To: Design team
Subject: Kick-off, drum stir-fry cooking robot

A firm that fits out canteens and central kitchens wants a floor-standing stir-fry robot to put into its own kitchen lines. Its customers cannot find enough wok cooks. The machine cooks in a turning, tilting drum heated by induction and empties itself into a basin. We plan 200 machines a year.

**Cooking**
- 20 kg of food a batch, 20 kW of induction heat, drum wall up to 300 °C.
- Drum speed up to at least 30 rpm, both ways.
- From frying to pouring in 10 s or less. The drum must hold its angle if the power fails.
- Four liquid seasonings and water, dosed automatically at 0.3 l/min or more, with at least 1.5 l of each seasoning on board.

**What it must fit**
- The kitchens' basin: 580 mm across, 150 mm deep, put in from the front.
- Supply 380 V, three-phase, 50 Hz, 21 kW in all. Water G1/2, drain DN50.
- At most 1,300 mm wide and 1,500 mm deep. It stays below an extraction hood at 2,000 mm. All three hold while the machine works.
- Loading edge no higher than 1,000 mm.
- At most 400 kg empty. Two people roll it out of the line to clean and service it.

**Surroundings and safety**
- Hosed down daily: IP25.
- Outer skins, apart from the mouth, at 60 °C or less.
- Electrical equipment to IEC 60204-1. The emergency stop ends heat and motion, and the drum tilts only while the cook commands it.
- The buyer's fitters will take the drum off for overhaul. They must not have to reset bearings afterwards.

**Cost**
Works cost of 6,000 euros or less. Special tooling must pay for itself within the first year's 200 machines.

Processes and suppliers are open.

# The design

**What the brief asks of each motion**

- Moving mass: I estimate 126 kg for housing and drum, plus 20 kg of food. If its centre lies 200 mm off the tilt axis, tilting takes 146 × 9.81 × 0.2 = 286 N m.
- Spin: all the food held out at the drum's 255 mm radius asks for 20 × 9.81 × 0.255 = 50 N m.
- Speed: food would stick to the wall at √(9.81/0.255) = 6.2 rad/s, or 59 rpm. At 35 rpm it still tumbles.

**1. A drum that holds a batch and still empties**

The drum is 510 mm inside with a 330 mm throat. While frying, its axis points 12° above level. About 30 litres then lie below the throat (mean section 0.0625 m² × 0.48 m), enough for 20 kg.

The neck is a 30° cone right up to the throat, with no lip. At the pour the axis points 60° down, so the neck falls 30° and food slides out. A flat front would need less length but would trap food behind the throat.

The wall is 2.5 mm of 430 stainless, which is magnetic and so heats by induction. Three skewed vanes lift the food. They work it inward, or toward the mouth when the drum turns back.

**2. The basin sets the height of the tilt axis**

The basin's rim stands at 430 mm on the grate. The lowest corner of the coil box swings at √(425² + 297²) = 518 mm. An axis at 970 mm leaves 22 mm between them and puts the throat's lower edge at 880 mm.

At the pour the mouth's lower rim is 562 mm behind the front. A basin as first set down ends at 540 mm, so the cook pushes it 140 mm further, against two posts on the grate. It then covers 100 to 680 mm.

**3. Two supports for the housing**

Hung from one side, the housing would put 1,432 N × 0.394 m = 564 N m on that side's bearings for good. Held at both sides, each bearing sees about 716 N of that weight. The second support is a pillar 90 mm wide, and the width limit allows it.

Both trunnions are 50 mm at the bearings and hollow for cables. They run in UCF210 flange units on 15 mm plates between frame posts.

**4. A tilt drive that cannot run away**

A linear actuator on a 200 mm arm needs 330 mm of stroke over the 110° range, plus swing room among the electrics. A worm reducer slides straight onto the trunnion.

- Motor: 0.25 kW gives 1.7 N m × 900 × 0.35 = 535 N m, rated 500, against 286 needed.
- Speed: 9°/s, so the 72° from frying to pouring takes 8 s.
- Holding: the 4 N m spring brake needs only 286/900 = 0.32 N m, even without the worms' friction.
- Drive trunnion: 420 stainless, 38 mm, bored 20 mm. A 750 N m peak gives 75 MPa of shear in the plain ring. I double that to 150 MPa for the key seat, under which 4 mm remains, against about 400 MPa for this steel at 30 HRC.

The reducer floats on its shaft. Two rubber bushes on posts take its torque, and the same posts carry the end stops.

**5. Turning a 300 °C drum on cool bearings**

A rear bearing alone would carry about 570 N at 0.38 m, or 217 N m of bending. Two steel rollers under the neck end take most of that. From hub to track the drum grows 480 × 10.4e-6 × 280 = 1.4 mm. The track is 5 mm wider than the rollers on each side. Its radius grows too, by 262.5 × 10.4e-6 × 280 = 0.76 mm, which lifts the drum 0.76/cos 30° = 0.9 mm on the rollers. Their cold setting and the load on the shaft must be worked out before release.

A 0.55 kW motor and a 40:1 worm give 3.75 × 40 × 0.7 = 105 N m, rated 100, against 50 needed. The shaft runs in two 32008 taper roller bearings.

Between drum hub and shaft flange lies a 10 mm mica star. It passes 0.3 × 0.0070/0.010 = 0.21 W/K; stainless steel in its place would pass about 10. The six A4 screws add 15 × 0.00035/0.024 = 0.22 W/K. I estimate 110 °C at the front bearing, still to be measured.

The six drum screws come out through plugged holes in the rear plate, so shaft and bearings stay set.

**6. Heat where it belongs**

A bought saddle coil lies under the drum, backed by ferrite. A mica liner with 10 mm of aerogel parts the drum from coil, cables and skin. Two fans in the coil box floor blow filtered air over the coil, and it leaves by a hood on top. Two infrared sensors stand in that cooling air, one for control and one for the temperature limiter.

**7. Six liquids into a moving mouth**

Nozzles on the housing would need six hoses through a trunnion whose 32 mm lining already holds four cables. So the nozzles stand on a small turret on the cabinet's side. It swings 90° out of the cook's way.

Its gearmotor gives 3.5 × 40/24 × 0.95 = 5.5 N m at 36°/s. The drag of seals and hoses is still to be measured. Four peristaltic pumps of 0.4 l/min draw from 2 l canisters. A twin valve gives cooking and wash water.

**8. Water on one side, 380 V on the other**

A partition and a splash wall close the cabinet from floor to roof. Canisters, pumps, hoses and 24 V controls lie in front, mains behind.

- The two coil leads pass the left trunnion in a PTFE sleeve.
- Motor, signal, cut-out and earth cables pass the right one and hang in a slack loop in the pillar.
- Water tubes run under the tray's front rim, cables under its rear rim. Only in the pillar do the water valve and the unjointed motor cable share one room.
- Emergency stop, temperature limiter and coil fuse drop the contactor without the microcontroller. To tilt, the cook must hold two buttons. One alone would leave a hand free, and the coil box passes the basin's rim at 22 mm, where a finger needs 25 mm. So the second button stands on the pillar, 1,048 mm to the right of the first, too far for one arm's hand and elbow. Their contacts lie in series, and the controller starts a tilt only after both have been let go.

**9. Made without dies**

A drawing tool at, say, 40,000 euros would add 200 euros to each of the first 200 machines. So:

- Skins, boxes and brackets: laser-cut and folded, mostly 1.5 mm 304, with bend radii that suit a standard brake.
- Drum end, neck, mouth ring and shroud: spun, which asks for round shapes in one sheet thickness and needs only simple mandrels. The shell is rolled and butt-welded. The drum is coated after welding.
- Frame: sawn 40 × 40 × 2 tube, welded.
- Shafts, hubs and spacers: turned, and ground only at seats and seal tracks.
- Bought: generator, coil, liner, worm gearmotors, bearings, pumps, valves, inverters, castors and feet.

**Order of assembly**

1. Weld frame, walls, tray and wraps; passivate; fit feet and castors.
2. Fit controls, pumps and turret.
3. Weld the housing and bore both trunnion hubs in line.
4. Set the spin bearings on the bench. Fit them, then coil, liner and rollers.
5. Add mica star and drum from the front, then gearmotor, shroud and motor hood.
6. Lower the housing into the bay and push the trunnions in from both sides. Add seals, bearings, stops and tilt drive.
7. Lay cables and hoses, with motor hood and coil box floor off again. Close all covers, put in grate and basin.

For service, both side covers unscrew and the canisters come out through the front door.

**Check against the brief**

- 20 kg: met by drum volume for food of 20/30 = 0.67 kg a litre or denser; cooking to be tested. 20 kW: met by the generator's rating, but not shown as heat in the drum. 21 kW at 380 V: open, since generator, motors and power supply are rated at 21.15 kW together, but do not all run at full load. The controller must cut the heat while the drum tilts, which brings the ratings in use down to 21.15 − 0.25 = 20.9 kW. That leaves 0.1 kW for losses, and generator and coil alone lose more than this 0.5%. So the buyer must be asked whether to cap the heat or raise the supply, and the mains input must be measured at full heat.
- Drum wall at 300 °C: to be tested, with bearing and roller temperatures.
- Drum speed: met, 35 rpm both ways.
- Frying to pouring: met, 8 s. Holding without power: met by the brake.
- Dosing: 0.4 l/min by pump rating. A thick sauce takes an estimated 1.8 of the pump's 2 bar, so this is to be tested, as is the water's flow at the kitchen's pressure. Storage: met, 2 l each.
- Basin 580 × 150 mm, water G1/2 and drain DN50: met. Food heaped more than 22 mm above the rim would touch the coil box. How high 20 kg heaps is still to be calculated; if higher, the basin must come out before the drum tilts back.
- Width: met, 1,156 mm over screw heads, or about 1,190 mm with the spray gun's hose or a castor turned outward. Depth: met, 1,354 mm with basin and swinging hood, the canister door shut. Height: met, 1,734 mm at the top of the swing.
- Loading edge: met, 880 mm in the frying position.
- Mass: estimated at 300 kg, to be weighed. Rolling by two people: to be tested on the four 250 kg castors.
- IP25: to be tested. Covers close on a thin silicone bead that cures on them first, so that they still come off, and panel units are ordered with their seals.
- Skins at 60 °C: estimated at 45 °C, to be tested.
- IEC 60204-1, stop and hold-to-tilt: circuits provided, to be tested.
- Drum off without resetting bearings: met, since only the spin bearings have play to set, and they stay closed. But the turret box overlaps the drum's path by 52 mm, so the housing must first be lifted out, with the tilt drive off and both trunnions pulled. Shroud, motor hood and spin gearmotor come off too. Whether that suits the buyer's fitters is still to be asked; if not, the turret box must be made removable. 126 kg is too much to lift by hand. So four lifting eyes of 6 mm plate stand on the housing's skin, over front ring and rear plate, for slings of 800 mm or longer, which clear the vent hood. The housing must hang from a hoist by the time the tilt drive comes off, which alone keeps it from swinging down. The drum screws also need tightening again after the first heating.
- Works cost: not costed. Die-free sheet work, spun drum ends and catalogue drives serve it, and they keep special tooling small. Parts and spinning mandrels must be priced before the 6,000 euros or the payback within 200 machines can be shown.

design.py (build123d, millimetres) builds the pieces and their assembly, and ends with product, the parts list, where each made piece names the folder of its shop programs. Its other words: bodies: what moves as one, the first standing still; joins: how the copies of a body hold; joints: a tree, each at 0 in the pose drawn; stops: copies that meet at the end of a range; couples: gears, screws, belts and cables; cables: drawn only; order: each copy with the way it comes from, and how far; show: about six seconds of the product at work; yearly: how many are made in a year; spec: the ratings, loads, sizes and flows of such a product; drives: what moves each axis; tools: tool points with their payload; unit: two parts of one bought reducer or screw. Part 1 of 6:

FILE: design.py
"""Tilting-drum stir-fry robot: 20 kg a batch, 20 kW induction, three axes (tilt, spin, seasoning turret)."""

import math

from build123d import *


# ---------------------------------------------------------------- main sizes
# x runs to the right from the middle of the bay, y backward from the front face, z up from the floor.
SHEET, COVER = 1.5, 1.2  # welded skins, removable covers
BAY, CABINET_W, PILLAR_W, DEPTH = 355, 350, 90, 900  # BAY is half the bay's width
LEFT, RIGHT = -BAY - CABINET_W, BAY + PILLAR_W
SKIRT, RIM, KNEE, PILLAR_TOP, CABINET_TOP = 100, 280, 345, 1100, 1230
PILLAR_LEAN = 220  # how far the pillar's front falls back above the knee
TILT_Y, TILT_Z = 550, 970  # tilt axis
MOUTH_UP = 12  # drum axis above level while frying
TILT_RANGE = (55 - (90 - MOUTH_UP), 165 - (90 - MOUTH_UP))  # 55 to 165 degrees from mouth-up
POUR = 150 - (90 - MOUTH_UP)  # the drum is empty here; the rest of the range drains the wash water
OVERTRAVEL = 3  # from the limit switches to the hard stops
TURRET_X, TURRET_Y, TURRET_AIM, TURRET_SWING = -282.5, 75, 38, 90

CLEAR = {3: 3.4, 4: 4.5, 5: 5.5, 6: 6.6, 8: 9, 10: 11, 12: 13.5}  # clearance holes
COVER_PILOT, SHROUD_PILOT = 3.3, 2.7  # pilot holes of the 4.2 and 3.5 tapping screws
SLIP, PRESS = 0.03, 0.02  # off or on the shaft
LOW = (Align.CENTER, Align.CENTER, Align.MIN)
HIGH = (Align.CENTER, Align.CENTER, Align.MAX)


# ---------------------------------------------------------------- modelling features
def spread(first, last, count):
    return [first + (last - first) * k / (count - 1) for k in range(count)]


def facing(point, normal, x_dir=None):
    """A place at point whose z axis is normal."""
    return Location(Plane(origin=point, x_dir=x_dir, z_dir=normal))


def beside(path, gap):
    """The corners of an open path, moved by gap to its left."""
    points = [Vector(*p) for p in path]
    normals = [Vector(0, 0, 1).cross(b - a).normalized() for a, b in zip(points, points[1:])]
    pairs = zip([normals[0], *normals], [*normals, normals[-1]])
    return [tuple(p + (m + n) * (gap / (1 + m.dot(n))))[:2] for p, (m, n) in zip(points, pairs)]


def turns(path):
    """The angle by which a path turns left at each of its inner corners."""
    ways = [math.atan2(b[1] - a[1], b[0] - a[0]) for a, b in zip(path, path[1:])]
    return [(math.degrees(b - a) + 180) % 360 - 180 for a, b in zip(ways, ways[1:])]


def bent_section(path, t, radii=None):
    """Sheet t thick on the left of path. The inside radius of each corner is t, or as listed."""
    radii = radii or [t] * (len(path) - 2)
    back, left = beside(path, t), [a > 0 for a in turns(path)]
    with BuildSketch() as section:
        with BuildLine():
            FilletPolyline(*path, radius=[r + t * k for r, k in zip(radii, left)])
            FilletPolyline(*back, radius=[r + t * (not k) for r, k in zip(radii, left)])
            Line(path[0], back[0])
            Line(path[-1], back[-1])
        make_face()
    return section.sketch


def rounded_outline(path, radius):
    """The face inside an open path and the line that closes it; the path's corners are rounded."""
    with BuildSketch() as outline:
        with BuildLine():
            FilletPolyline(*path, radius=radius)
            Line(path[-1], path[0])
        make_face()
    return outline.sketch


def edge_flange(start, end, out, fold, t, width, mitres=(0, 0)):
    """A flange folded 90 degrees toward fold from the sheet's edge start-end, which lies on the bend's outer side."""
    start, end, out, fold = (Vector(*v) for v in (start, end, out, fold))
    along, length = (end - start).normalized(), (end - start).length
    with BuildPart() as flange:
        with BuildSketch(Plane(start + fold * 2 * t, out, out.cross(fold))):
            Circle(2 * t)
            Circle(t, mode=Mode.SUBTRACT)
            Rectangle(2 * t, 2 * t, align=(Align.MIN, Align.MAX), mode=Mode.INTERSECT)
        extrude(amount=length, dir=along)
        with BuildSketch(Plane(start + out * t, along, along.cross(fold))):
            Polygon((0, 2 * t), (length, 2 * t), (length - mitres[1], width), (mitres[0], width), align=None)
        extrude(amount=t, dir=out)
    return flange.part


def folded_pan(length, width, height, t, sides="NSEW"):
    """A pan on z = 0 about the origin, with a flange folded up on each named side (N is +y, E is +x)."""
    x, y, gap = length / 2 - 2 * t, width / 2 - 2 * t, 0.5
    edges = {"N": ((-x + gap, y), (x - gap, y), (0, 1)), "S": ((-x + gap, -y), (x - gap, -y), (0, -1)),
             "E": ((x, -y + gap), (x, y - gap), (1, 0)), "W": ((-x, -y + gap), (-x, y - gap), (-1, 0))}
    with BuildPart() as pan:
        Box(2 * x, 2 * y, t, align=LOW)
        for side in sides:
            add(edge_flange(*edges[side], (0, 0, 1), t, height))
    return pan.part


def lathe_outline(steps, bevel, inside=False):
    """(diameter, z) along steps of (diameter, from, to); each outer corner is chamfered by bevel."""
    sign, points = (-1 if inside else 1), []
    for k, (d, z0, z1) in enumerate(steps):
        for z, way, j in ((z0, 1, k - 1), (z1, -1, k + 1)):
            drop = sign * (d - steps[j][0]) / 2 if 0 <= j < len(steps) else 2 * bevel
            c = round(min(bevel, drop / 2), 2) if drop > 0.3 else 0
            points += [(d - sign * 2 * c, z), (d, z + way * c)][::way] if c else [(d, z)]
    return points


def turned_section(outside, inside=(), bevel=0.5):
    """The half section of a turned piece about z, with lead-in chamfers on every shaft end, bore and shoulder."""
    bore = lathe_outline(inside, bevel, True) if inside else [(0, outside[0][1]), (0, outside[-1][2])]
    with BuildSketch(Plane.XZ) as section:
        Polygon(*[(d / 2, z) for d, z in lathe_outline(outside, bevel) + bore[::-1]], align=None)
    return section.sketch


def blind_thread(d, pitch, length, deep=0):
    """The room of a blind tapped hole along -z: the thread, the core hole (deep, or 1.5 pitches more) and the drill's point."""
    core = (d - pitch) / 2
    with BuildPart() as room:
        with BuildSketch(Plane.XZ):
            floor = -max(deep, length + 1.5 * pitch)
            Polygon((0, 0), (d / 2, 0), (d / 2, -length), (core, -length), (core, floor), (0, floor - 0.6 * core), align=None)
        revolve(axis=Axis.Z)
    return room.part


def fan_grille(pitch):
    """The slots and screw holes of a 120 fan."""
    with BuildSketch() as grille:
        for row in range(-4, 5):
            with Locations((0, 11 * row)):
                SlotOverall(2 * round(math.sqrt(56 ** 2 - (11 * row) ** 2)), 6)
        with GridLocations(pitch, pitch, 2, 2):
            Circle(3)
    return grille.sketch


def keyway(shaft, width, depth, z0, z1):
    """The room of a round-ended key seat on the +x side of a shaft along z (DIN 6885 A)."""
    with BuildPart() as seat:
        with BuildSketch(Plane.YZ.offset(shaft / 2 - depth)):
            with Locations((0, (z0 + z1) / 2)):
                SlotOverall(z1 - z0, width, rotation=90)
        extrude(amount=2 * depth)
    return seat.part


# ---------------------------------------------------------------- frame
TUBE, TUBE_WALL, TUBE_R = 40, 2, 4
FRAME_Z = 119  # underside of the base rails; the castors hang 1 clear until the feet are screwed in
DECK_Z = FRAME_Z + TUBE
RAIL_X0, RAIL_X1 = LEFT + 5, RIGHT - 5
RAIL_Y = (SHEET + TUBE / 2, DEPTH - SHEET - TUBE / 2)
CROSS_LENGTH = RAIL_Y[1] - RAIL_Y[0] - TUBE
WALL_X = BAY + SHEET  # inner faces of both bay walls
POST_X, POST_TOP = WALL_X + TUBE / 2, 1050
SIDE_RAIL_X = (LEFT + COVER + TUBE / 2, RIGHT - COVER - TUBE / 2)
SIDE_SCREW_Z, SIDE_SCREW_Y = FRAME_Z + 7, spread(165, DEPTH - 165, 5)
LEG_X, LEG_Y, LEG_Z = (-668, 416), 28, 45
LEG_D, LEG_WALL, LEG_BORE, LEG_SEAT = 50.8, 2, 47.4, 52  # 2 inch tube, bored for the foot
FOOT_D, FOOT_H, FOOT_TRAVEL, FOOT_STUD = 44, 48, 25, 94  # the foot screws up into its leg, to 24 above the castors' tread
FOOT_POCKET, INSERT_H = FOOT_H + FOOT_TRAVEL - LEG_Z, 50
PLATE_W, PLATE_H, PLATE_T, PLATE_EARTH = 320, 150, 15, (135, -55)  # bearing plates, and the M6 earth screw in each
POST_Y = (TILT_Y - (PLATE_W + TUBE) / 2, TILT_Y + (PLATE_W + TUBE) / 2)
PANEL_SCREW_Z = (455, 812)
SEAL_OD = 72  # shaft seal 50 x 72 x 8, DIN 3760
UNIT_BOLTS, UNIT_SCREW = 111, 14  # flange unit UCF210
STOP_R, STOP_SCREW, BUFFER_D, LEVER_W = 140, 12, 40, 40
STOP_ANGLE = (TILT_RANGE[1] - TILT_RANGE[0]) / 2 + OVERTRAVEL + math.degrees(math.asin((BUFFER_D + LEVER_W) / 2 / STOP_R))
STOP_AT = [polar(STOP_R, 90 + side * STOP_ANGLE) for side in (-1, 1)]
PAD_L, PAD_W, PAD_T = 120, 85, 10
CASTOR_HOLES, CASTOR_SCREW = (80, 60), 8
CASTOR_AT = [Pos(x, y, FRAME_Z - PAD_T) * Rot(0, 0, 90) for x in (-400, 400) for y in (132, DEPTH - 132)]


def square_tube(length, side=TUBE, wall=TUBE_WALL, radius=TUBE_R):
    with BuildPart() as tube:
        with BuildSketch():
            RectangleRounded(side, side, radius)
            RectangleRounded(side - 2 * wall, side - 2 * wall, radius - wall, mode=Mode.SUBTRACT)
        extrude(amount=length)
    return tube.part


def drilled_tube(length, holes_at):
    """A frame tube with pilot holes in its +x wall; holes_at gives their y and z."""
    with BuildPart() as tube:
        add(square_tube(length))
        with BuildSketch(Plane.YZ):
            with Locations(*holes_at):
                Circle(COVER_PILOT / 2)
        extrude(amount=TUBE, mode=Mode.SUBTRACT)
    return tube.part


SIDE_RAIL_HOLES = [(SIDE_SCREW_Z - FRAME_Z - TUBE / 2, y - RAIL_Y[0] - TUBE / 2) for y in SIDE_SCREW_Y]
POST_HOLES = [(0, z - DECK_Z) for z in PANEL_SCREW_Z]


def make_long_rail():
    return square_tube(RAIL_X1 - RAIL_X0)


def make_cross_rail():
    return square_tube(CROSS_LENGTH)


def make_side_rail():
    return drilled_tube(CROSS_LENGTH, SIDE_RAIL_HOLES)


def make_cabinet_post():
    return drilled_tube(POST_TOP - DECK_Z, POST_HOLES)


def make_pillar_post():
    return square_tube(POST_TOP - DECK_Z)


def make_leg():
    length = FRAME_Z - LEG_Z
    with BuildPart() as leg:
        revolve(turned_section([(LEG_D, 0, length)], [(LEG_BORE, 0, LEG_SEAT), (LEG_D - 2 * LEG_WALL, LEG_SEAT, length)], 0), Axis.Z)
    return leg.part


def make_bearing_plate():
    with BuildPart() as plate:
        with BuildSketch():
            Rectangle(PLATE_W, PLATE_H)
            Circle(SEAL_OD / 2, mode=Mode.SUBTRACT)
            with GridLocations(UNIT_BOLTS, UNIT_BOLTS, 2, 2):
                Circle(UNIT_SCREW / 2, mode=Mode.SUBTRACT)
            with Locations(*STOP_AT):
                Circle(STOP_SCREW / 2, mode=Mode.SUBTRACT)
            with Locations(PLATE_EARTH):
                Circle(3, mode=Mode.SUBTRACT)
        extrude(amount=PLATE_T)
        chamfer(plate.edges().filter_by(GeomType.CIRCLE).group_by(SortBy.RADIUS)[-1].sort_by(Axis.Z)[-1], 1)
    return plate.part


def make_castor_pad():
    with BuildPart() as pad:
        with BuildSketch():
            RectangleRounded(PAD_L, PAD_W, 5)
            with GridLocations(*CASTOR_HOLES, 2, 2):
                Circle(CASTOR_SCREW / 2, mode=Mode.SUBTRACT)
        extrude(amount=PAD_T)
    return pad.part


# ---------------------------------------------------------------- cabinet and pillar
CABINET_PATH = [(DEPTH, SKIRT), (DEPTH, CABINET_TOP), (0, CABINET_TOP), (0, SKIRT)]
PILLAR_PATH = [(DEPTH, SKIRT), (DEPTH, PILLAR_TOP), (PILLAR_LEAN, PILLAR_TOP), (0, KNEE), (0, SKIRT)]
RETURN, SCREW_INSET = 22, 12
CABINET_MID = -BAY - CABINET_W / 2 - 5  # middle of recess, controls and door
RECESS_W, RECESS_Z0, RECESS_Z1, RECESS_DEEP = 264, 906, 1175, 135
RECESS_PATH = [(SHEET, RECESS_Z1), (RECESS_DEEP, RECESS_Z1), (RECESS_DEEP, RECESS_Z0 + RECESS_DEEP - SHEET), (SHEET, RECESS_Z0)]
SCREEN_CUT, SCREEN_RUN = (168, 122), 66
SCREEN_AT = facing((CABINET_MID, SHEET + SCREEN_RUN, RECESS_Z0 + SCREEN_RUN), (0, -1, 1), (1, 0, 0))
BUTTON_Z, BUTTON_PITCH, BUTTON_HOLE = 826, 108, 22.3  # IEC 60947-5-1 panel hole
DOOR_W, DOOR_Z0, DOOR_Z1, DOOR_GAP, DOOR_DEEP, DOOR_PROUD = 260, 178, 550, 2, 16, 3
DOOR_AT = facing((CABINET_MID, -DOOR_PROUD, (DOOR_Z0 + DOOR_Z1) / 2), (0, 1, 0), (1, 0, 0))
PULL_X, PULL_CUT = -85, (30, 92)
HINGE_X, HINGE_Z = CABINET_MID + DOOR_W / 2 + 1.6, (DOOR_Z0 + 56, DOOR_Z1 - 56)
GLAND_X, GLAND_Z, GLAND_HOLE = -630, 470, 40.2  # M40 gland for a cord H07RN-F 5G10
BREAKER_Z, BREAKER_BOX, BREAKER_SCREWS = 1030, (84, 150, 49), (102, 160)  # the main switch, worked from outside the back wall
TRUNNION_HOLE = 64
PORT_D = 30  # holes for grommets
DUCT_PORTS = [(30, 200), (DEPTH - 30, 200)]  # under the tray's rims: water in front, cables behind
TURRET_PORTS = [(TURRET_Y, 915), (TURRET_Y + 45, 915)]
GUN_X, GUN_UP, OUTLET_X, OUTLET_UP = 378, 515, 405, 385  # up the pillar's slope from the knee
SECOND_X, SECOND_UP = 405, 650  # the second button for tilting, out of reach of the hand on the first
CLIP_HOLES = [(-9, -18), (9, -18)]
INLET_X, INLET_Z, WATER_HOLE = 400, 720, 21.5  # G1/2 bulkheads
SLOPE = Vector(0, PILLAR_LEAN, PILLAR_TOP - KNEE).normalized()
FLOOR_Z = DECK_Z + SHEET
GENERATOR_AT, GENERATOR_SCREWS = (-560, 610), (180, 425)
EXHAUST_Z, EXHAUST_PITCH, FAN_PITCH = 290, 124, 105  # two fans in the back wall
EXHAUST_X = [CABINET_MID + side * EXHAUST_PITCH / 2 for side in (-1, 1)]
SPLASH_W, SPLASH_H, SPLASH_DEEP, SPLASH_DROP = 266, 190, 50, 22  # the hood over them
SPLASH_AT = facing((CABINET_MID, DEPTH + SPLASH_DEEP, EXHAUST_Z - SPLASH_DROP), (0, -1, 0), (1, 0, 0))
SPLASH_HOLES = [(side * (SPLASH_W / 2 + 11), y) for side in (-1, 1) for y in (-70, 70)]
SPLASH_SCREWS_AT = [SPLASH_AT * Pos(*p, SPLASH_DEEP - COVER) * Rot(180, 0, 0) for p in SPLASH_HOLES]
STORE_Y, STORE_Z = 195, 552  # seasoning store behind the door
PUMP_X, PUMP_Y, PUMP_HOLE, PUMP_SCREWS = spread(CABINET_MID - 96, CABINET_MID + 96, 4), 125, 33, 48
RISER_Y, RISER_D, WATER_RISER = 60, 16, (-385, 60)
CATCH_X, CATCH_Y, CATCH_SCREWS = CABINET_MID - 102, 16, 35


def on_slope(x, up):
    """A place on the pillar's sloping front: z points out, y up the slope."""
    return facing(Vector(x, 0, KNEE) + SLOPE * up, Vector(1, 0, 0).cross(SLOPE), (1, 0, 0))


def cover_screws(path, rows):
    """y and z of the screws along each flange of a wrap; rows gives (count, from its start, from its end)."""
    line, points = [Vector(*p) for p in beside(path, SCREW_INSET)], []
    for a, b, (count, first, last) in zip(line, line[1:], rows):
        runs = spread(first, (b - a).length - last, count) if count > 1 else [first]
        points += [tuple(a + (b - a).normalized() * run)[:2] for run in runs]
    return points


CABINET_SCREWS = cover_screws(CABINET_PATH, [(7, 140, 140), (7, 18, 18), (7, 140, 140)])  # left side
PILLAR_SCREWS = cover_screws(PILLAR_PATH, [(6, 148, 140), (6, 18, 16), (6, 132, 12), (1, 118, 0)])


def wrap(path, wall_x, cover_x, screws):
    """Front, top and back in one strip, with a flange along each for the side cover."""
    out = math.copysign(1, cover_x - wall_x)
    edge = cover_x - out * 2 * SHEET
    halves = [0, *(math.tan(math.radians(a / 2)) for a in turns(path)), 0]
    with BuildPart() as strip:
        extrude(Plane.YZ.offset(wall_x) * bent_section(path, SHEET), amount=abs(edge - wall_x), dir=(out, 0, 0))
        for a, b, k0, k1 in zip(path, path[1:], halves, halves[1:]):
            a, b = Vector(edge, *a), Vector(edge, *b)
            way = (b - a).normalized()
            start, end = a + way * (2 * SHEET * k0 + bool(k0)), b - way * (2 * SHEET * k1 + bool(k1))
            mitres = [(RETURN - 2 * SHEET) * k for k in (k0, k1)]
            add(edge_flange(start, end, (out, 0, 0), Vector(1, 0, 0).cross(way), SHEET, RETURN, mitres))
        with BuildSketch(Plane.YZ.offset(cover_x)):
            with Locations(*screws):
                Circle(COVER_PILOT / 2)
        extrude(amount=SHEET, dir=(-out, 0, 0), mode=Mode.SUBTRACT)
    return strip.part


def make_cabinet_wrap():
    with BuildPart() as cabinet:
        add(wrap(CABINET_PATH, -BAY, LEFT + COVER, CABINET_SCREWS))
        with BuildSketch(Plane.XZ):
            with Locations((CABINET_MID, (RECESS_Z0 + RECESS_Z1) / 2)):
                Rectangle(RECESS_W, RECESS_Z1 - RECESS_Z0)
            with Locations((CABINET_MID, (DOOR_Z0 + DOOR_Z1) / 2)):
                RectangleRounded(DOOR_W, DOOR_Z1 - DOOR_Z0, 2)
            with Locations((CABINET_MID, BUTTON_Z)):
                with GridLocations(BUTTON_PITCH, 0, 3, 1):
                    Circle(BUTTON_HOLE / 2)
            with Locations((CABINET_MID - BUTTON_PITCH, BUTTON_Z)):  # notch for the start button's key
                Rectangle(3.2, 13, align=(Align.CENTER, Align.MIN))
        extrude(amount=-SHEET, mode=Mode.SUBTRACT)
        with BuildSketch(Plane.XZ.offset(-DEPTH)):  # supply gland, main switch and exhaust
            with Locations((GLAND_X, BREAKER_Z)):
                Rectangle(BREAKER_BOX[0] + 1, BREAKER_BOX[1] + 1)
                with GridLocations(*BREAKER_SCREWS, 2, 2):
                    Circle(COVER_PILOT / 2)
            with Locations((GLAND_X, GLAND_Z)):
                Circle(GLAND_HOLE / 2)
            with Locations(*[(x, EXHAUST_Z) for x in EXHAUST_X]):
                add(fan_grille(FAN_PITCH))
            with Locations(*[(place.position.X, place.position.Z) for place in SPLASH_SCREWS_AT]):
                Circle(COVER_PILOT / 2)
        extrude(amount=SHEET, mode=Mode.SUBTRACT)
    return cabinet.part


def make_splash_hood():  # open below
    x, y, top = SPLASH_W / 2 - COVER, SPLASH_H / 2 - COVER, SPLASH_DEEP - 2 * COVER
    short = COVER + 0.5
    with BuildPart() as hood:
        add(folded_pan(SPLASH_W, SPLASH_H, top, COVER, "NEW"))
        add(edge_flange((short - x, y, top), (x - short, y, top), (0, 0, 1), (0, 1, 0), COVER, RETURN))
        for side in (-1, 1):
            add(edge_flange((side * x, short - y, top), (side * x, y - short, top), (0, 0, 1), (side, 0, 0), COVER, RETURN))
        with Locations(*[(*p, SPLASH_DEEP) for p in SPLASH_HOLES]):
            Hole(CLEAR[5] / 2, depth=COVER)
    return hood.part


def make_pillar_wrap():
    with BuildPart() as pillar:
        add(wrap(PILLAR_PATH, BAY, RIGHT - COVER, PILLAR_SCREWS))
        with Locations(on_slope(OUTLET_X, OUTLET_UP), facing((INLET_X, DEPTH, INLET_Z), (0, 1, 0))):
            Hole(WATER_HOLE / 2, depth=SHEET)
        with Locations(on_slope(SECOND_X, SECOND_UP)):  # with a notch for the button's key
            Hole(BUTTON_HOLE / 2, depth=SHEET)
            Box(3.2, 13, 4 * SHEET, align=(Align.CENTER, Align.MIN, Align.CENTER), mode=Mode.SUBTRACT)
        with Locations(*[on_slope(GUN_X + x, GUN_UP + y) for x, y in CLIP_HOLES]):
            Hole(COVER_PILOT / 2, depth=SHEET)
    return pillar.part


def bay_wall(path, ports):
    """The wall toward the bay, drawn in y and z; it fits inside the wrap and over the long rails."""
    with BuildPart() as wall:
        with BuildSketch():
            add(rounded_outline(beside(path, SHEET), SHEET))
            with Locations(*[(y, DECK_Z) for y in RAIL_Y]):
                Rectangle(TUBE + 1, 2 * TUBE, align=(Align.CENTER, Align.MAX), mode=Mode.SUBTRACT)
            with Locations((TILT_Y, TILT_Z)):
                Circle(TRUNNION_HOLE / 2, mode=Mode.SUBTRACT)
            with Locations(*ports):
                Circle(PORT_D / 2, mode=Mode.SUBTRACT)
        extrude(amount=SHEET)
    return wall.part


def make_cabinet_wall():
    return bay_wall(CABINET_PATH, DUCT_PORTS + TURRET_PORTS)


def make_pillar_wall():
    return bay_wall(PILLAR_PATH, DUCT_PORTS)


def side_cover(path, screws):
    with BuildPart() as cover:
        with BuildSketch():
            add(rounded_outline(beside(path, 0.5), 2 * SHEET))
            with Locations(*screws, *[(y, SIDE_SCREW_Z) for y in SIDE_SCREW_Y]):
                Circle(CLEAR[5] / 2, mode=Mode.SUBTRACT)
        extrude(amount=COVER)
    return cover.part


def make_cabinet_cover():
    return side_cover(CABINET_PATH, CABINET_SCREWS)


def make_pillar_cover():
    return side_cover(PILLAR_PATH, PILLAR_SCREWS)


def make_recess_liner():
    with BuildPart() as liner:
        extrude(Plane.YZ.offset(CABINET_MID) * bent_section(RECESS_PATH, SHEET), amount=RECESS_W / 2, both=True)
        with Locations(SCREEN_AT):
            Box(*SCREEN_CUT, 4 * SHEET, mode=Mode.SUBTRACT)
    return liner.part


def make_recess_cheek():
    top, back, foot, _ = beside(RECESS_PATH, 3 * SHEET)
    with BuildPart() as cheek:
        with BuildSketch():
            Polygon(top, (SHEET, foot[1] - foot[0] + SHEET), foot, back, align=None)
        extrude(amount=SHEET)
    return cheek.part


def make_door():
    with BuildPart() as door:
        add(folded_pan(DOOR_W - 2 * DOOR_GAP, DOOR_Z1 - DOOR_Z0 - 2 * DOOR_GAP, DOOR_DEEP, COVER))
        with Locations((PULL_X, 0)):
            Box(*PULL_CUT, 4 * COVER, mode=Mode.SUBTRACT)
    return door.part


def make_door_strike():
    with BuildPart() as strike:
        extrude(bent_section([(45, 0), (0, 0), (0, -14)], SHEET), amount=16, dir=(0, 0, 1))
    return strike.part


def make_cabinet_floor():
    with BuildPart() as floor:
        with BuildSketch():
            with Locations((RAIL_X0, SHEET)):
                Rectangle(-WALL_X - RAIL_X0, DEPTH - 2 * SHEET, align=Align.MIN)
            with Locations(*[(-POST_X, y) for y in POST_Y]):
                Rectangle(TUBE + 2, TUBE + 2, mode=Mode.SUBTRACT)
            with Locations((GENERATOR_AT[0] + 20, 295)):  # air inlet
                with GridLocations(110, 14, 2, 11):
                    SlotOverall(95, 8, mode=Mode.SUBTRACT)
            with Locations(GENERATOR_AT):
                with GridLocations(*GENERATOR_SCREWS, 2, 2):
                    Circle(COVER_PILOT / 2, mode=Mode.SUBTRACT)
        extrude(amount=SHEET)
    return floor.part


def make_partition():  # keeps the liquids from the electrics
    with BuildPart() as partition:
        section = bent_section([(STORE_Y, FLOOR_Z), (STORE_Y, STORE_Z), (SHEET, STORE_Z)], SHEET)
        extrude(Plane.YZ.offset(RAIL_X0) * section, amount=-WALL_X - RAIL_X0, dir=(1, 0, 0))
        with BuildSketch(Plane.XY.offset(STORE_Z)):
            with Locations(*[(x, PUMP_Y) for x in PUMP_X]):
                Circle(PUMP_HOLE / 2)
                with GridLocations(PUMP_SCREWS, 0, 2, 1):
                    Circle(SHROUD_PILOT / 2)
            with Locations(*[(x, RISER_Y) for x in PUMP_X]):
                Circle(RISER_D / 2)
            with Locations(WATER_RISER):
                Circle(PORT_D / 2)
            with Locations((CATCH_X, CATCH_Y + 7.4)):
                with GridLocations(CATCH_SCREWS, 0, 2, 1):
                    Circle(1.1)
        extrude(amount=-SHEET, mode=Mode.SUBTRACT)
    return partition.part


# ---------------------------------------------------------------- drain tray
RIM_W, LEDGE_Y, TRAY_Z, SUMP_Z = 38, 62, 175, 155
DRAIN_X, DRAIN_Y, SUMP_Y, DRAIN_D = -290, 110, 200, 57  # DN50
GRATE_L, GRATE_RAIL, GRATE_BAR, GRATE_PITCH, GRATE_BARS = 700, 20, 16, 40, 17
GRATE_Y, LEDGE_Z = RIM_W + 1 + GRATE_RAIL / 2, RIM - GRATE_RAIL  # the grate lies flush with the rim, so that a full basin slides out
BASIN_R, BASIN_DEEP, BASIN_Y = 290, 150, 250
# Pushed home between two posts, the basin lies under the lip from level to full tilt, and clears the housing's whole range
BASIN_HOME, BASIN_STOP_H, BASIN_WALL_R = 390, 75, 246  # its middle, the posts' height, and its radius at that height
BASIN_PUSH = BASIN_HOME - BASIN_Y
BASIN_STOP_D, BASIN_STOP_X = GRATE_PITCH - GRATE_BAR, 3.5 * GRATE_PITCH
BASIN_STOP_Y = BASIN_HOME + math.sqrt((BASIN_WALL_R + BASIN_STOP_D / 2) ** 2 - BASIN_STOP_X ** 2)
STRAINER_L, STRAINER_W, STRAINER_H = 120, 86, 12


def make_apron():
    with BuildPart() as apron:
        section = bent_section([(RIM_W, LEDGE_Z), (RIM_W, RIM), (0, RIM), (0, SKIRT)], SHEET)
        extrude(Plane.YZ * section, amount=BAY, both=True)
    return apron.part


def make_tray_pan():  # falls toward the drain
    back, lap = DEPTH - LEDGE_Y, RIM_W - 4
    path = [(DEPTH - lap, LEDGE_Z), (back, LEDGE_Z), (back, TRAY_Z), (SUMP_Y, SUMP_Z), (LEDGE_Y, SUMP_Z), (LEDGE_Y, LEDGE_Z), (lap, LEDGE_Z)]
    with BuildPart() as pan:
        extrude(Plane.YZ * bent_section(path, SHEET), amount=BAY, both=True)
        with Locations((DRAIN_X, DRAIN_Y, SUMP_Z)):
            Hole(DRAIN_D / 2 + 0.5, depth=SHEET)
    return pan.part


def make_grate_rail():
    return square_tube(GRATE_L, GRATE_RAIL, SHEET, 2)


def make_grate_bar():
    with BuildPart() as bar:
        with BuildSketch():
            Circle(GRATE_BAR / 2)
            Circle(GRATE_BAR / 2 - SHEET, mode=Mode.SUBTRACT)
        extrude(amount=DEPTH - 2 * GRATE_Y - GRATE_RAIL)
    return bar.part


def make_basin_stop():
    with BuildPart() as post:
        Cylinder(BASIN_STOP_D / 2, GRATE_BAR + BASIN_STOP_H, align=LOW)
    return post.part


def make_strainer():
    with BuildPart() as strainer:
        add(folded_pan(STRAINER_L, STRAINER_W, STRAINER_H, COVER))
        with BuildSketch():
            with GridLocations(10, 0, 10, 1):
                SlotOverall(60, 4, rotation=90)
        extrude(amount=COVER, mode=Mode.SUBTRACT)
    return strainer.part


# ---------------------------------------------------------------- control plate and board
PANEL_T, PANEL_Y, PANEL_Z = 2, (205, 750), (440, 825)
PANEL_X = -WALL_X - TUBE - PANEL_T
DIN_Z, DIN_Y, DIN_L = 750, 350, 270  # TS35 rail, EN 60715
DIN_SCREW_Y = (DIN_Y - DIN_L / 2 + 8, DIN_Y + DIN_L / 2 - 8)
INVERTER_Y, INVERTER_Z, INVERTER_SCREWS = (243, 318), 550, (50, 152)
SUPPLY_Y, SUPPLY_Z, SUPPLY_SCREWS = 660, 700, (50, 150)
BOARD_Y, BOARD_Z, BOARD_L, BOARD_W, BOARD_T = 495, 560, 170, 110, 1.6
BOARD_HOLES = [(x, y) for x in (-80, 0, 80) for y in (-40, 40)]
TERMINAL_X = spread(70, -70, 11)  # along the upper and the lower edge
BOARD_STANDOFF, STANDOFF_D = 10, 4.2
EARTH_Y, EARTH_Z = 530, 750
UPPER, LOWER = (BOARD_Z + edge * (BOARD_W / 2 + 28) for edge in (1, -1))  # heights of the two cable lanes
SPLASH_WALL_Y = STORE_Y - 5
SCREEN_PORT, PUMP_PORT, STOP_PORT = (-596, UPPER), (-560, 690), (-465, BUTTON_Z)
WALL_PORTS = [(CABINET_MID - BUTTON_PITCH, UPPER), (CABINET_MID, UPPER), SCREEN_PORT, PUMP_PORT, STOP_PORT]


def make_splash_wall():
    """Carries the partition up to the roof: hoses and 24 V controls lie in front of it, all 380 V behind."""
    with BuildPart() as wall:
        with BuildSketch():  # drawn in x and z
            with Locations((RAIL_X0, STORE_Z)):
                Rectangle(-WALL_X - RAIL_X0, CABINET_TOP - SHEET - STORE_Z, align=Align.MIN)
            with Locations(*WALL_PORTS):
                Circle(PORT_D / 2, mode=Mode.SUBTRACT)
        extrude(amount=SHEET)
    return wall.part


def make_control_plate():
    with BuildPart() as plate:
        with BuildSketch():  # drawn in y and z
            with Locations((PANEL_Y[0], PANEL_Z[0])):
                RectangleRounded(PANEL_Y[1] - PANEL_Y[0], PANEL_Z[1] - PANEL_Z[0], 5, align=Align.MIN)
            with Locations(*[(y, z) for y in POST_Y for z in PANEL_SCREW_Z]):
                Circle(CLEAR[5] / 2, mode=Mode.SUBTRACT)
            with Locations(*[(y, DIN_Z) for y in DIN_SCREW_Y]):
                Circle(COVER_PILOT / 2, mode=Mode.SUBTRACT)
            with Locations(*[(y, INVERTER_Z) for y in INVERTER_Y]):
                with Locations(*[(side * INVERTER_SCREWS[0] / 2, side * INVERTER_SCREWS[1] / 2) for side in (-1, 1)]):
                    Circle(COVER_PILOT / 2, mode=Mode.SUBTRACT)
            with Locations((SUPPLY_Y, SUPPLY_Z)):
                with GridLocations(*SUPPLY_SCREWS, 2, 2):
                    Circle(CLEAR[4] / 2, mode=Mode.SUBTRACT)
            with Locations(*[(BOARD_Y + x, BOARD_Z + y) for x, y in BOARD_HOLES]):
                Circle(STANDOFF_D / 2, mode=Mode.SUBTRACT)
            with Locations((EARTH_Y, EARTH_Z)):
                Circle(CLEAR[6] / 2, mode=Mode.SUBTRACT)
        extrude(amount=PANEL_T)
    return plate.part


def make_control_board():
    with BuildPart() as board:
        with BuildSketch():
            Rectangle(BOARD_L, BOARD_W)
            with Locations(*BOARD_HOLES):
                Circle(1.6, mode=Mode.SUBTRACT)
        extrude(amount=BOARD_T)
    return board.part


# ---------------------------------------------------------------- housing
# The housing's pieces have their origin where the tilt and spin axes cross; z runs out of the mouth, y up.
HOUSING = Pos(0, TILT_Y, TILT_Z) * Rot(90 - MOUTH_UP, 0, 0)
SKIN_R, SKIN_FRONT, SKIN_BACK = 310, 310, -370
SKIN_IN = SKIN_R - SHEET
BOX_HALF, BOX_BOTTOM, BOX_FRONT = 205, -425, 297  # coil box
BOX_IN = BOX_HALF - SHEET
SKIN_OPEN = math.degrees(math.asin((BOX_HALF - 4) / SKIN_R))
BOX_SCREW_Y, BOX_SCREW_X, BOX_SCREW_Z = BOX_BOTTOM + 12, (-160, 0, 160), spread(140, -180, 3)
HEEL_Z = -215  # from here the box's floor rises to the motor hood, to clear the basin when the drum tilts back
METER_Y, METER_CUT = -345, 45.3  # DIN 43700, 48 x 48
FAN_AT, FILTER_T = [(x, -60) for x in (-95, 95)], 4
SHROUD_ANGLES, SHROUD_SCREW_Z, SHROUD_LIP, SHROUD_IN, SHROUD_FRONT = (5, 35, 145, 175), 304, 299, 190, 337
VENT_HALF, VENT_TOP, VENT_CORNER, VENT_BOW, VENT_BACK, VENT_EAVE = 135, 415, 95, 45, -180, 22
VENT_R = (VENT_HALF ** 2 + VENT_BOW ** 2) / (2 * VENT_BOW)
VENT_CENTRE, VENT_ARC = VENT_CORNER + VENT_BOW - VENT_R, math.degrees(math.asin(VENT_HALF / VENT_R)) - 0.4
AIR_HOLE, AIR_ANGLES, AIR_Z = 28, spread(72, 108, 5), spread(-140, 60, 5)  # through the skin into the vent hood
BAFFLE_W, BAFFLE_H, BAFFLE_Y, BAFFLE_OFF, BAFFLE_STANDOFF = 250, 92, 365, 20, 7.1  # covers the vent's outlet in every tilt
BAFFLE_SCREWS = [(x, BAFFLE_Y + y) for x in (-116, 116) for y in (-30, 30)]
HOOD_HALF, HOOD_TOP, HOOD_BACK, HOOD_BEVEL = 175, 270, -715, 100
HOOD_BOTTOM, HOOD_CENTRE = -342, HOOD_TOP - HOOD_HALF
HOOD_SCREWS = [(side * (HOOD_HALF + 13), y) for side in (-1, 1) for y in spread(HOOD_BOTTOM + 22, 65, 4)]
# cradle
CRADLE_T, CRADLE_R, RING_Z, RING_IN = 4, SKIN_IN - 0.1, 180, 279.5
SIDE_T, SIDE_H, SIDE_X = 8, 86, 297
SIDE_LENGTH = RING_Z - SKIN_BACK - CRADLE_T
HUB_D, HUB_SPIGOT, HUB_END, HUB_BORE, HUB_SET, HUB_SET_Z = 76, 60, 350, 45, 10, 33
HUB_KEY, HUB_KEY_TOP = 14, 26.3  # DIN 6885
COIL_R, FORMER_T = 279, 3
COIL_RAIL_R, COIL_RAIL_W, COIL_RAIL_ANGLE, COIL_SCREW_Z = 299, 30, 58, spread(-225, 100, 3)
PYROMETER_Z, PYROMETER_D = (AIR_Z[3], AIR_Z[0]), 18  # one for the controller and one for the limiter; both look down from the cooling air
ROLLER_D, ROLLER_W, ROLLER_Z, ROLLER_ANGLES = 60, 20, 150, (-120, -60)
CARRIER_D, CARRIER_PCD, CARRIER_SCREW = 88, 106, 8
BRACKET_T, BRACKET_W, BRACKET_HALF, BRACKET_FOOT, BRACKET_Z = 4, 120, 96, 136, -482
BRACKET_SCREWS, CLINCH_D = (236, 70), 8.7
DRUM_PCD, DRUM_SCREW_ANGLE, ACCESS_D = 160, 30, 20
SPIN_SENSOR_AT = polar(DRUM_PCD / 2, -60)
LINER_PCD, LINER_DRAIN_Y, LINER_DRAIN_D = 220, -262, 12
CABLE_R, MOTOR_PORT_ANGLE = 291, -65  # the cables run in the cooling air between lagging and skin
MOTOR_PORT, LEAD_PORT, HOUSING_EARTH, JUNCTION_AT, JUNCTION_SCREWS = polar(CABLE_R, MOTOR_PORT_ANGLE), (90, -312), (150, -310), (108, -170), 76
JUNCTION_HOLES = [(JUNCTION_AT[0] + side * JUNCTION_SCREWS / 2, JUNCTION_AT[1]) for side in (-1, 1)]


def make_housing_skin():
    with BuildPart() as skin:
        with Locations((0, 0, SKIN_BACK)):
            add(rolled_ring(SKIN_IN, SHEET, SKIN_FRONT - SKIN_BACK), rotation=(0, 0, -90))
        with BuildSketch(Plane.XZ.rotated((0, 0, -90 - SKIN_OPEN))):  # open into the coil box behind the front ring
            with Locations((SKIN_IN - SHEET, SKIN_BACK)):
                Rectangle(3 * SHEET, RING_Z - SKIN_BACK, align=Align.MIN)
        revolve(axis=Axis.Z, revolution_arc=2 * SKIN_OPEN, mode=Mode.SUBTRACT)
        Cylinder(HUB_D / 2 + 0.5, 3 * SKIN_R, rotation=(0, 90, 0), mode=Mode.SUBTRACT)
        with Locations(*SHROUD_SCREWS_AT):
            Hole(CLEAR[4] / 2, depth=2 * SHEET)
        with Locations(*[facing((*polar(SKIN_R, angle), z), polar(1, angle)) for angle in AIR_ANGLES for z in AIR_Z]):
            Hole(AIR_HOLE / 2, depth=2 * SHEET)
    return skin.part


SHROUD_SCREWS_AT = [facing((*polar(SKIN_R, a + half), SHROUD_SCREW_Z), polar(1, a + half)) for half in (0, 180) for a in SHROUD_ANGLES]
SHROUD_R, SHROUD_PARTING = SKIN_IN - 0.1, 0.25
# Spun from the front: the piece's own z runs backward from its flat. This is the face on the mandrel.
SHROUD_PATH = [(SHROUD_IN, SHEET), (SHROUD_IN + 8, SHEET), (SHROUD_R - SHEET, SHROUD_FRONT - SKIN_FRONT - 2), (SHROUD_R - SHEET, SHROUD_FRONT - SHROUD_LIP)]
SHROUD_RADII = [6, 3]
SHROUD_HOLES = [facing((*polar(SHROUD_R, a), SHROUD_FRONT - SHROUD_SCREW_Z), polar(1, a)) for a in SHROUD_ANGLES]


def make_shroud_half():
    with BuildPart() as shroud:
        revolve(Plane.XZ * bent_section(SHROUD_PATH[::-1], SHEET, SHROUD_RADII[::-1]), Axis.Z)
        split(bisect_by=Plane.XZ.offset(-SHROUD_PARTING), keep=Keep.BOTTOM)
        with Locations(*SHROUD_HOLES):
            Hole(SHROUD_PILOT / 2, depth=2 * SHEET)
    return shroud.part


BOX_H = -BOX_BOTTOM - math.sqrt(SKIN_R ** 2 - BOX_IN ** 2)


def make_coil_box_front():
    with BuildPart() as front:
        with BuildSketch():
            with Locations((0, BOX_BOTTOM)):
                Rectangle(2 * BOX_HALF, BOX_H, align=(Align.CENTER, Align.MIN))
            Circle(SKIN_R, mode=Mode.SUBTRACT)
            with Locations((0, METER_Y)):
                Rectangle(METER_CUT, METER_CUT, mode=Mode.SUBTRACT)
            with Locations(*[(x, BOX_SCREW_Y) for x in BOX_SCREW_X]):
                Circle(CLEAR[5] / 2, mode=Mode.SUBTRACT)
        extrude(amount=SHEET)
    return front.part


def make_coil_box_side():
    with BuildPart() as side:
        with BuildSketch():  # drawn in z and y
            with Locations((SKIN_BACK, BOX_BOTTOM)):
                Rectangle(BOX_FRONT - SHEET - SKIN_BACK, BOX_H, align=Align.MIN)
            Polygon((SKIN_BACK, BOX_BOTTOM), (HEEL_Z, BOX_BOTTOM), (SKIN_BACK + CRADLE_T, HOOD_BOTTOM), (SKIN_BACK, HOOD_BOTTOM), align=None, mode=Mode.SUBTRACT)
            with Locations(*[(z, BOX_SCREW_Y) for z in BOX_SCREW_Z]):
                Circle(CLEAR[5] / 2, mode=Mode.SUBTRACT)
        extrude(amount=SHEET)
    return side.part

HEEL = Vector(0, HOOD_BOTTOM - BOX_BOTTOM, SKIN_BACK + CRADLE_T - HEEL_Z)


def make_coil_box_heel():
    with BuildPart() as heel:
        Box(2 * BOX_IN, HEEL.length, SHEET, align=(Align.CENTER, Align.MIN, Align.MIN))
    return heel.part


BOX_SCREWS_AT = [facing((x, BOX_SCREW_Y, BOX_FRONT), (0, 0, 1)) for x in BOX_SCREW_X]
BOX_SCREWS_AT += [facing((side * BOX_HALF, BOX_SCREW_Y, z), (side, 0, 0)) for side in (-1, 1) for z in BOX_SCREW_Z]
BOX_FLOOR_Z = (HEEL_Z - 2, BOX_FRONT - SHEET)
BOX_FLOOR_AT = facing((0, BOX_BOTTOM, sum(BOX_FLOOR_Z) / 2), (0, 1, 0), (1, 0, 0))


def make_coil_box_floor():
    middle = sum(BOX_FLOOR_Z) / 2
    with BuildPart() as floor:
        add(folded_pan(2 * BOX_IN, BOX_FLOOR_Z[1] - BOX_FLOOR_Z[0], RETURN, SHEET, "SEW"))
        with BuildSketch():
            with Locations(*[(x, middle - z) for x, z in FAN_AT]):
                add(fan_grille(FAN_PITCH))
        extrude(amount=SHEET, mode=Mode.SUBTRACT)
        with Locations(*[BOX_FLOOR_AT.inverse() * place for place in BOX_SCREWS_AT]):
            Hole(COVER_PILOT / 2, depth=3 * SHEET)
    return floor.part


VENT_IN = VENT_HALF - SHEET
VENT_FOOT = math.sqrt(SKIN_R ** 2 - VENT_IN ** 2)


def make_vent_hood():
    path = [(VENT_HALF, VENT_FOOT), (VENT_HALF, VENT_TOP), (-VENT_HALF, VENT_TOP), (-VENT_HALF, VENT_FOOT)]
    with BuildPart() as hood:
        extrude(Plane.XY.offset(VENT_BACK - VENT_EAVE) * bent_section(path, SHEET), amount=VENT_CORNER + 2 * VENT_BOW - VENT_BACK, dir=(0, 0, 1))
        with BuildSketch(Plane.XZ):  # seen from above: the sides end at the corners, and the top is bowed forward
            with Locations((0, VENT_CENTRE)):
                Circle(VENT_R)
            Rectangle(2 * VENT_HALF - 4 * SHEET - 2, 4 * VENT_R, mode=Mode.INTERSECT)
            with Locations((0, VENT_CORNER)):
                Rectangle(3 * VENT_HALF, 2 * VENT_R, align=(Align.CENTER, Align.MAX))
        extrude(amount=-2 * VENT_TOP, mode=Mode.INTERSECT)
        with Locations((0, VENT_TOP - 55, VENT_BACK)):  # the eave over the outlet
            Box(3 * VENT_HALF, VENT_TOP, 2 * VENT_EAVE, align=(Align.CENTER, Align.MAX, Align.MAX), mode=Mode.SUBTRACT)
    return hood.part


def make_vent_front():
    with BuildPart() as front:
        with BuildLine(Plane.XZ.offset(SHEET - VENT_TOP)) as bow:
            CenterArc((0, VENT_CENTRE), VENT_R, 90 - VENT_ARC, 2 * VENT_ARC)
        outside = Face.extrude(bow.edge(), (0, -VENT_TOP / 2, 0)) - Solid.make_cylinder(SKIN_R + 0.4, SKIN_FRONT)
        outward = outside.faces()[0].normal_at().Z > 0
        thicken(outside.faces()[0], amount=-SHEET if outward else SHEET)
    return front.part


def make_vent_grille():
    with BuildPart() as grille:
        with BuildSketch():
            with Locations((0, VENT_TOP - SHEET)):
                RectangleRounded(2 * VENT_IN, VENT_TOP / 2, SHEET, align=(Align.CENTER, Align.MAX))
            Circle(SKIN_R, mode=Mode.SUBTRACT)
            with Locations((0, BAFFLE_Y + 4)):
                RectangleRounded(100, 68, 10, mode=Mode.SUBTRACT)  # hand hole to the pyrometers
                with GridLocations(160, 12, 2, 6):
                    SlotOverall(48, 8, mode=Mode.SUBTRACT)
            with Locations(*BAFFLE_SCREWS):
                Circle(BAFFLE_STANDOFF / 2, mode=Mode.SUBTRACT)
        extrude(amount=SHEET)
    return grille.part


def make_vent_baffle():
    with BuildPart() as baffle:
        with BuildSketch():
            with Locations((0, BAFFLE_Y)):
                RectangleRounded(BAFFLE_W, BAFFLE_H, 5)
            with Locations(*BAFFLE_SCREWS):
                Circle(CLEAR[4] / 2, mode=Mode.SUBTRACT)
        extrude(amount=SHEET)
    return baffle.part


HOOD_PATH = [(HOOD_BOTTOM, SKIN_BACK), (HOOD_BOTTOM, HOOD_BACK + HOOD_BEVEL), (HOOD_BOTTOM + HOOD_BEVEL, HOOD_BACK), (HOOD_TOP, HOOD_BACK)]


def hood_outline(half):
    with BuildSketch() as outline:
        with Locations((0, HOOD_CENTRE)):
            Circle(half)
            Rectangle(2 * half, HOOD_CENTRE - HOOD_BOTTOM, align=(Align.CENTER, Align.MAX))
    return outline.sketch


def make_motor_hood():
    edge, inner = SKIN_BACK - 2 * SHEET, HOOD_HALF - SHEET
    with BuildPart() as hood:
        with BuildSketch(Plane.XY.offset(SKIN_BACK)):
            add(hood_outline(HOOD_HALF))
            add(hood_outline(inner), mode=Mode.SUBTRACT)
        extrude(amount=HOOD_BACK - SKIN_BACK)
        with BuildSketch(Plane.YZ):
            Polygon(HOOD_PATH[1], (HOOD_BOTTOM, HOOD_BACK), HOOD_PATH[2], align=None)
            with Locations((HOOD_CENTRE - 8, edge)):  # room for the flanges
                Rectangle(HOOD_CENTRE - HOOD_BOTTOM, 4 * SHEET, align=(Align.MAX, Align.MIN))
        extrude(amount=2 * HOOD_HALF, both=True, mode=Mode.SUBTRACT)
        for side in (-1, 1):
            add(edge_flange((side * inner, HOOD_BOTTOM, edge), (side * inner, HOOD_CENTRE - 10, edge), (0, 0, 1), (side, 0, 0), SHEET, 24))
        with Locations(*[(x, y, SKIN_BACK) for x, y in HOOD_SCREWS]):
            Hole(CLEAR[5] / 2, depth=SHEET)
    return hood.part


def make_hood_back():
    with BuildPart() as back:
        extrude(Plane.YZ * bent_section(HOOD_PATH, SHEET), amount=HOOD_HALF - SHEET, both=True)
        with BuildSketch(Plane.XY.offset(HOOD_BACK)):
            with Locations((0, HOOD_CENTRE)):
                Rectangle(3 * HOOD_HALF, 2 * HOOD_HALF, align=(Align.CENTER, Align.MIN))
                Circle(HOOD_HALF - SHEET, mode=Mode.SUBTRACT)
        extrude(amount=SHEET, mode=Mode.SUBTRACT)
        with BuildSketch(Plane.XZ.offset(-HOOD_BOTTOM)):  # the motor breathes through the floor, which never faces up
            with Locations((0, (HOOD_PATH[0][1] + HOOD_PATH[1][1]) / 2)):
                with GridLocations(140, 16, 2, 15):
                    SlotOverall(120, 6)
        extrude(amount=-SHEET, mode=Mode.SUBTRACT)
    return back.part


def make_rear_plate():
    with BuildPart() as plate:
        with BuildSketch():
            Circle(CRADLE_R)
            with Locations((0, HOOD_BOTTOM)):
                Rectangle(2 * BOX_IN, -HOOD_BOTTOM - 245, align=(Align.CENTER, Align.MIN))
                Rectangle(2 * BOX_IN - 12, -HOOD_BOTTOM, align=(Align.CENTER, Align.MIN))
            Circle(CARRIER_D / 2 + 0.1, mode=Mode.SUBTRACT)
            with PolarLocations(CARRIER_PCD / 2, 6):
                Circle(CLEAR[CARRIER_SCREW] / 2, mode=Mode.SUBTRACT)
            with GridLocations(*BRACKET_SCREWS, 2, 2):
                Circle(CLINCH_D / 2, mode=Mode.SUBTRACT)
            with Locations(*HOOD_SCREWS, *JUNCTION_HOLES):
                Circle(2, mode=Mode.SUBTRACT)  # M4
            with PolarLocations(LINER_PCD / 2, 4, 45):
                Circle(2, mode=Mode.SUBTRACT)  # M4
            with PolarLocations(DRUM_PCD / 2, 6, DRUM_SCREW_ANGLE):
                Circle(ACCESS_D / 2, mode=Mode.SUBTRACT)
            with Locations(SPIN_SENSOR_AT):
                Circle(6, mode=Mode.SUBTRACT)  # M12 x 1
            with Locations(MOTOR_PORT, LEAD_PORT):
                Circle(PORT_D / 2, mode=Mode.SUBTRACT)
            with Locations(HOUSING_EARTH):
                Circle(CLEAR[6] / 2, mode=Mode.SUBTRACT)
            with Locations((0, LINER_DRAIN_Y)):
                Circle(LINER_DRAIN_D / 2 + 0.25, mode=Mode.SUBTRACT)
        extrude(amount=CRADLE_T)
    return plate.part


def make_front_ring():
    with BuildPart() as ring:
        with BuildSketch():
            Circle(CRADLE_R)
            Circle(RING_IN, mode=Mode.SUBTRACT)
            for angle in ROLLER_ANGLES:  # the slots set the drum's height
                with Locations(polar(ROLLER_ORBIT, angle)):
                    SlotOverall(16, 12.5, rotation=angle, mode=Mode.SUBTRACT)
        extrude(amount=CRADLE_T)
    return ring.part


def make_side_plate():
    with BuildPart() as plate:
        with BuildSketch():
            with Locations((SKIN_BACK + CRADLE_T, 0)):
                Rectangle(SIDE_LENGTH, SIDE_H, align=(Align.MIN, Align.CENTER))
            Circle(HUB_SPIGOT / 2 + 0.15, mode=Mode.SUBTRACT)
        extrude(amount=SIDE_T)
    return plate.part


def make_coil_rail():
    with BuildPart() as rail:
        with BuildSketch():
            with Locations((SKIN_BACK + CRADLE_T, 0)):
                Rectangle(SIDE_LENGTH, COIL_RAIL_W, align=(Align.MIN, Align.CENTER))
            with Locations(*[(z, 0) for z in COIL_SCREW_Z]):
                Circle(2, mode=Mode.SUBTRACT)  # M4
        extrude(amount=CRADLE_T)
    return rail.part


def make_sensor_rail():
    with BuildPart() as rail:
        with BuildSketch():
            with Locations((SKIN_BACK + CRADLE_T, 0)):
                Rectangle(SIDE_LENGTH, 2 * PYROMETER_D, align=(Align.MIN, Align.CENTER))
            with Locations(*[(z, 0) for z in PYROMETER_Z]):
                Circle(PYROMETER_D / 2, mode=Mode.SUBTRACT)  # M18 x 1
        extrude(amount=CRADLE_T)
    return rail.part


EYE_T, EYE_W, EYE_H, EYE_HOLE, EYE_ANGLES = 6, 60, 42, 16, (50, 130)
EYE_Z = (SKIN_BACK, RING_Z + (CRADLE_T - EYE_T) / 2)  # over rear plate and front ring


def make_lifting_eye():
    """Stands on the skin. If two of the four carry all 126 kg on 800 mm slings, the pull bends the foot to some 20 MPa."""
    with BuildPart() as eye:
        with BuildSketch():
            with Locations((SKIN_R, 0)):
                RectangleRounded(2 * EYE_H, EYE_W, 15)
            Circle(SKIN_R, mode=Mode.SUBTRACT)
            with Locations((SKIN_R + EYE_H / 2, 0)):
                Circle(EYE_HOLE / 2, mode=Mode.SUBTRACT)
        extrude(amount=EYE_T)
    return eye.part


SPACER_L = COIL_RAIL_R - COIL_R - FORMER_T
COIL_SPACER = ([(14, 0, SPACER_L)], [(CLEAR[4], 0, SPACER_L)])
HUB_SET_AT = facing((0, HUB_D / 2, HUB_SET_Z), (0, 1, 0))
TRUNNION_HUB = ([(HUB_SPIGOT, 0, SIDE_T), (HUB_D, SIDE_T, HUB_END - SIDE_X)], [(HUB_BORE, 0, HUB_END - SIDE_X)])


def make_coil_spacer():
    with BuildPart() as spacer:
        revolve(turned_section(*COIL_SPACER), Axis.Z)
    return spacer.part


def make_idle_hub():  # both hubs are bored in line once the cradle is welded
    with BuildPart() as hub:
        revolve(turned_section(*TRUNNION_HUB, 1), Axis.Z)
        with Locations(HUB_SET_AT):
            Hole(HUB_SET / 2, depth=HUB_D / 2)
    return hub.part


def make_trunnion_hub():
    """On the drive's side. Two keys 14 x 9 x 50, counted as one and a half, bear 118 MPa at 500 N m and 176 at the peak."""
    with BuildPart() as hub:
        add(make_idle_hub())
        Box(2 * HUB_KEY_TOP, HUB_KEY, 3 * HUB_D, mode=Mode.SUBTRACT)
    return hub.part


# ---------------------------------------------------------------- drum
DRUM_T, DRUM_R = 2.5, 255  # wall and inside radius
MOUTH_Z, MOUTH_R, THROAT_R, THROAT_Z = 375, 230, 165, 342  # THROAT_Z: where mouth ring and neck meet
BAND_W, BAND_R = 24, MOUTH_R - SHEET  # the band round the mouth ring, which shields the seal behind it
SHELL_BACK, SHELL_FRONT, END_DEEP, END_CORNER = -250, 180, 50, 40
NECK_ANGLE = 30  # from the axis, right up to the throat: at the pour, 150 degrees from mouth-up, the neck falls 30 degrees
NECK_SLOPE, NECK_CORNER = math.radians(NECK_ANGLE), 6  # the throat is cut where the mandrel's corner ends, and leaves no lip
NECK_FLAT = math.sqrt((NECK_CORNER + DRUM_T) ** 2 - (NECK_CORNER * math.cos(NECK_SLOPE)) ** 2) - NECK_CORNER
NECK_FOOT = THROAT_R - NECK_CORNER * (1 - math.sin(NECK_SLOPE)) * math.tan(NECK_SLOPE)
END_Z = SHELL_BACK - END_DEEP - DRUM_T
# The faces that lie on the spinning mandrels, each from its own flat, and the inside radii of their corners.
MOUTH_PATH = [(THROAT_R, DRUM_T), (THROAT_R + 7, DRUM_T), (BAND_R - DRUM_T, MOUTH_Z - THROAT_Z - 7), (BAND_R - DRUM_T, MOUTH_Z - THROAT_Z)]
NECK_PATH = [(0, NECK_FLAT), (NECK_FOOT, NECK_FLAT), (DRUM_R, NECK_FLAT + (DRUM_R - NECK_FOOT) / math.tan(NECK_SLOPE)), (DRUM_R, THROAT_Z - SHELL_FRONT)]
END_PATH = [(0, DRUM_T), (DRUM_R, DRUM_T), (DRUM_R, END_DEEP + DRUM_T)]
MOUTH_RADII, NECK_RADII, END_RADII = [6, 6], [NECK_CORNER, 8], [END_CORNER]
TRACK_T, TRACK_W = 5, 30
TRACK_Z = ROLLER_Z + (ROLLER_W - TRACK_W) / 2
ROLLER_ORBIT = DRUM_R + DRUM_T + TRACK_T + ROLLER_D / 2
VANE_L, VANE_H, VANE_SKEW, VANES = 380, 55, 10, 3
DRUM_SCREW, DRUM_SPIGOT, FLANGE_D = 10, 80, DRUM_PCD + 26
DRUM_HUB_T, BARRIER_T, FLANGE_T = 17.5, 10, 14
BARRIER_D, BARRIER_ARM, BARRIER_SEAT, BARRIER_PLAY = 182, 22, 4, 0.3  # seated on the flange's spigot and in the hub's recess
DRUM_HUB_D = BARRIER_D + 8
FLANGE_Z = END_Z - DRUM_HUB_T + BARRIER_SEAT - BARRIER_T - FLANGE_T
DRUM_HUB = ([(DRUM_HUB_D, 0, DRUM_HUB_T - 5), (FLANGE_D + 18, DRUM_HUB_T - 5, DRUM_HUB_T)], [(BARRIER_D, 0, BARRIER_SEAT), (DRUM_SPIGOT, BARRIER_SEAT, DRUM_HUB_T)])
SHAFT_NOSE = 44
SPIN_FLANGE = ([(FLANGE_D, 0, FLANGE_T), (DRUM_SPIGOT - BARRIER_PLAY, FLANGE_T, FLANGE_T + BARRIER_SEAT)], [(SHAFT_NOSE, 0, FLANGE_T + BARRIER_SEAT)])
SPIN_SENSOR_L, SPIN_SENSOR_GAP = 50.5, 1.5  # it counts the heads of the drum's screws
SPIN_SENSOR_AHEAD = FLANGE_Z - DRUM_SCREW - SPIN_SENSOR_GAP - SKIN_BACK
SPIN_SENSOR_END = SKIN_BACK + SPIN_SENSOR_AHEAD - SPIN_SENSOR_L


def spun(path, radii):
    with BuildPart() as shell:
        revolve(Plane.XZ * bent_section(path[::-1], DRUM_T, radii[::-1]), Axis.Z)
    return shell.part


def make_mouth_ring():
    return spun(MOUTH_PATH, MOUTH_RADII)


def make_drum_neck():
    with BuildPart() as neck:
        add(spun(NECK_PATH, NECK_RADII))
        Hole(THROAT_R)
    return neck.part


def make_drum_end():
    return spun(END_PATH, END_RADII)


def rolled_ring(radius, t, length):
    with BuildPart() as ring:
        with BuildSketch():
            Circle(radius + t)
            Circle(radius, mode=Mode.SUBTRACT)
        extrude(amount=length)
    return ring.part


def make_drum_shell():
    return rolled_ring(DRUM_R, DRUM_T, SHELL_FRONT - SHELL_BACK)


def make_mouth_band():
    return rolled_ring(BAND_R, SHEET, BAND_W)


def make_drum_track():
    return rolled_ring(DRUM_R + DRUM_T, TRACK_T, TRACK_W)


def make_vane():
    """Flat, and set askew, so that it works the food toward the closed end and, turned back, toward the mouth."""
    offset = VANE_L / 2 * math.sin(math.radians(VANE_SKEW)) + DRUM_T / 2
    root = DRUM_R - math.sqrt(DRUM_R ** 2 - offset ** 2)
    with BuildPart() as vane:
        with BuildSketch():
            with BuildLine():
                ThreePointArc((-VANE_L / 2, root), (0, 0.05), (VANE_L / 2, root))
                FilletPolyline((VANE_L / 2, root), (VANE_L / 2 - VANE_H, VANE_H), (VANE_H - VANE_L / 2, VANE_H), (-VANE_L / 2, root), radius=30)
            make_face()
        extrude(amount=DRUM_T)
    return vane.part
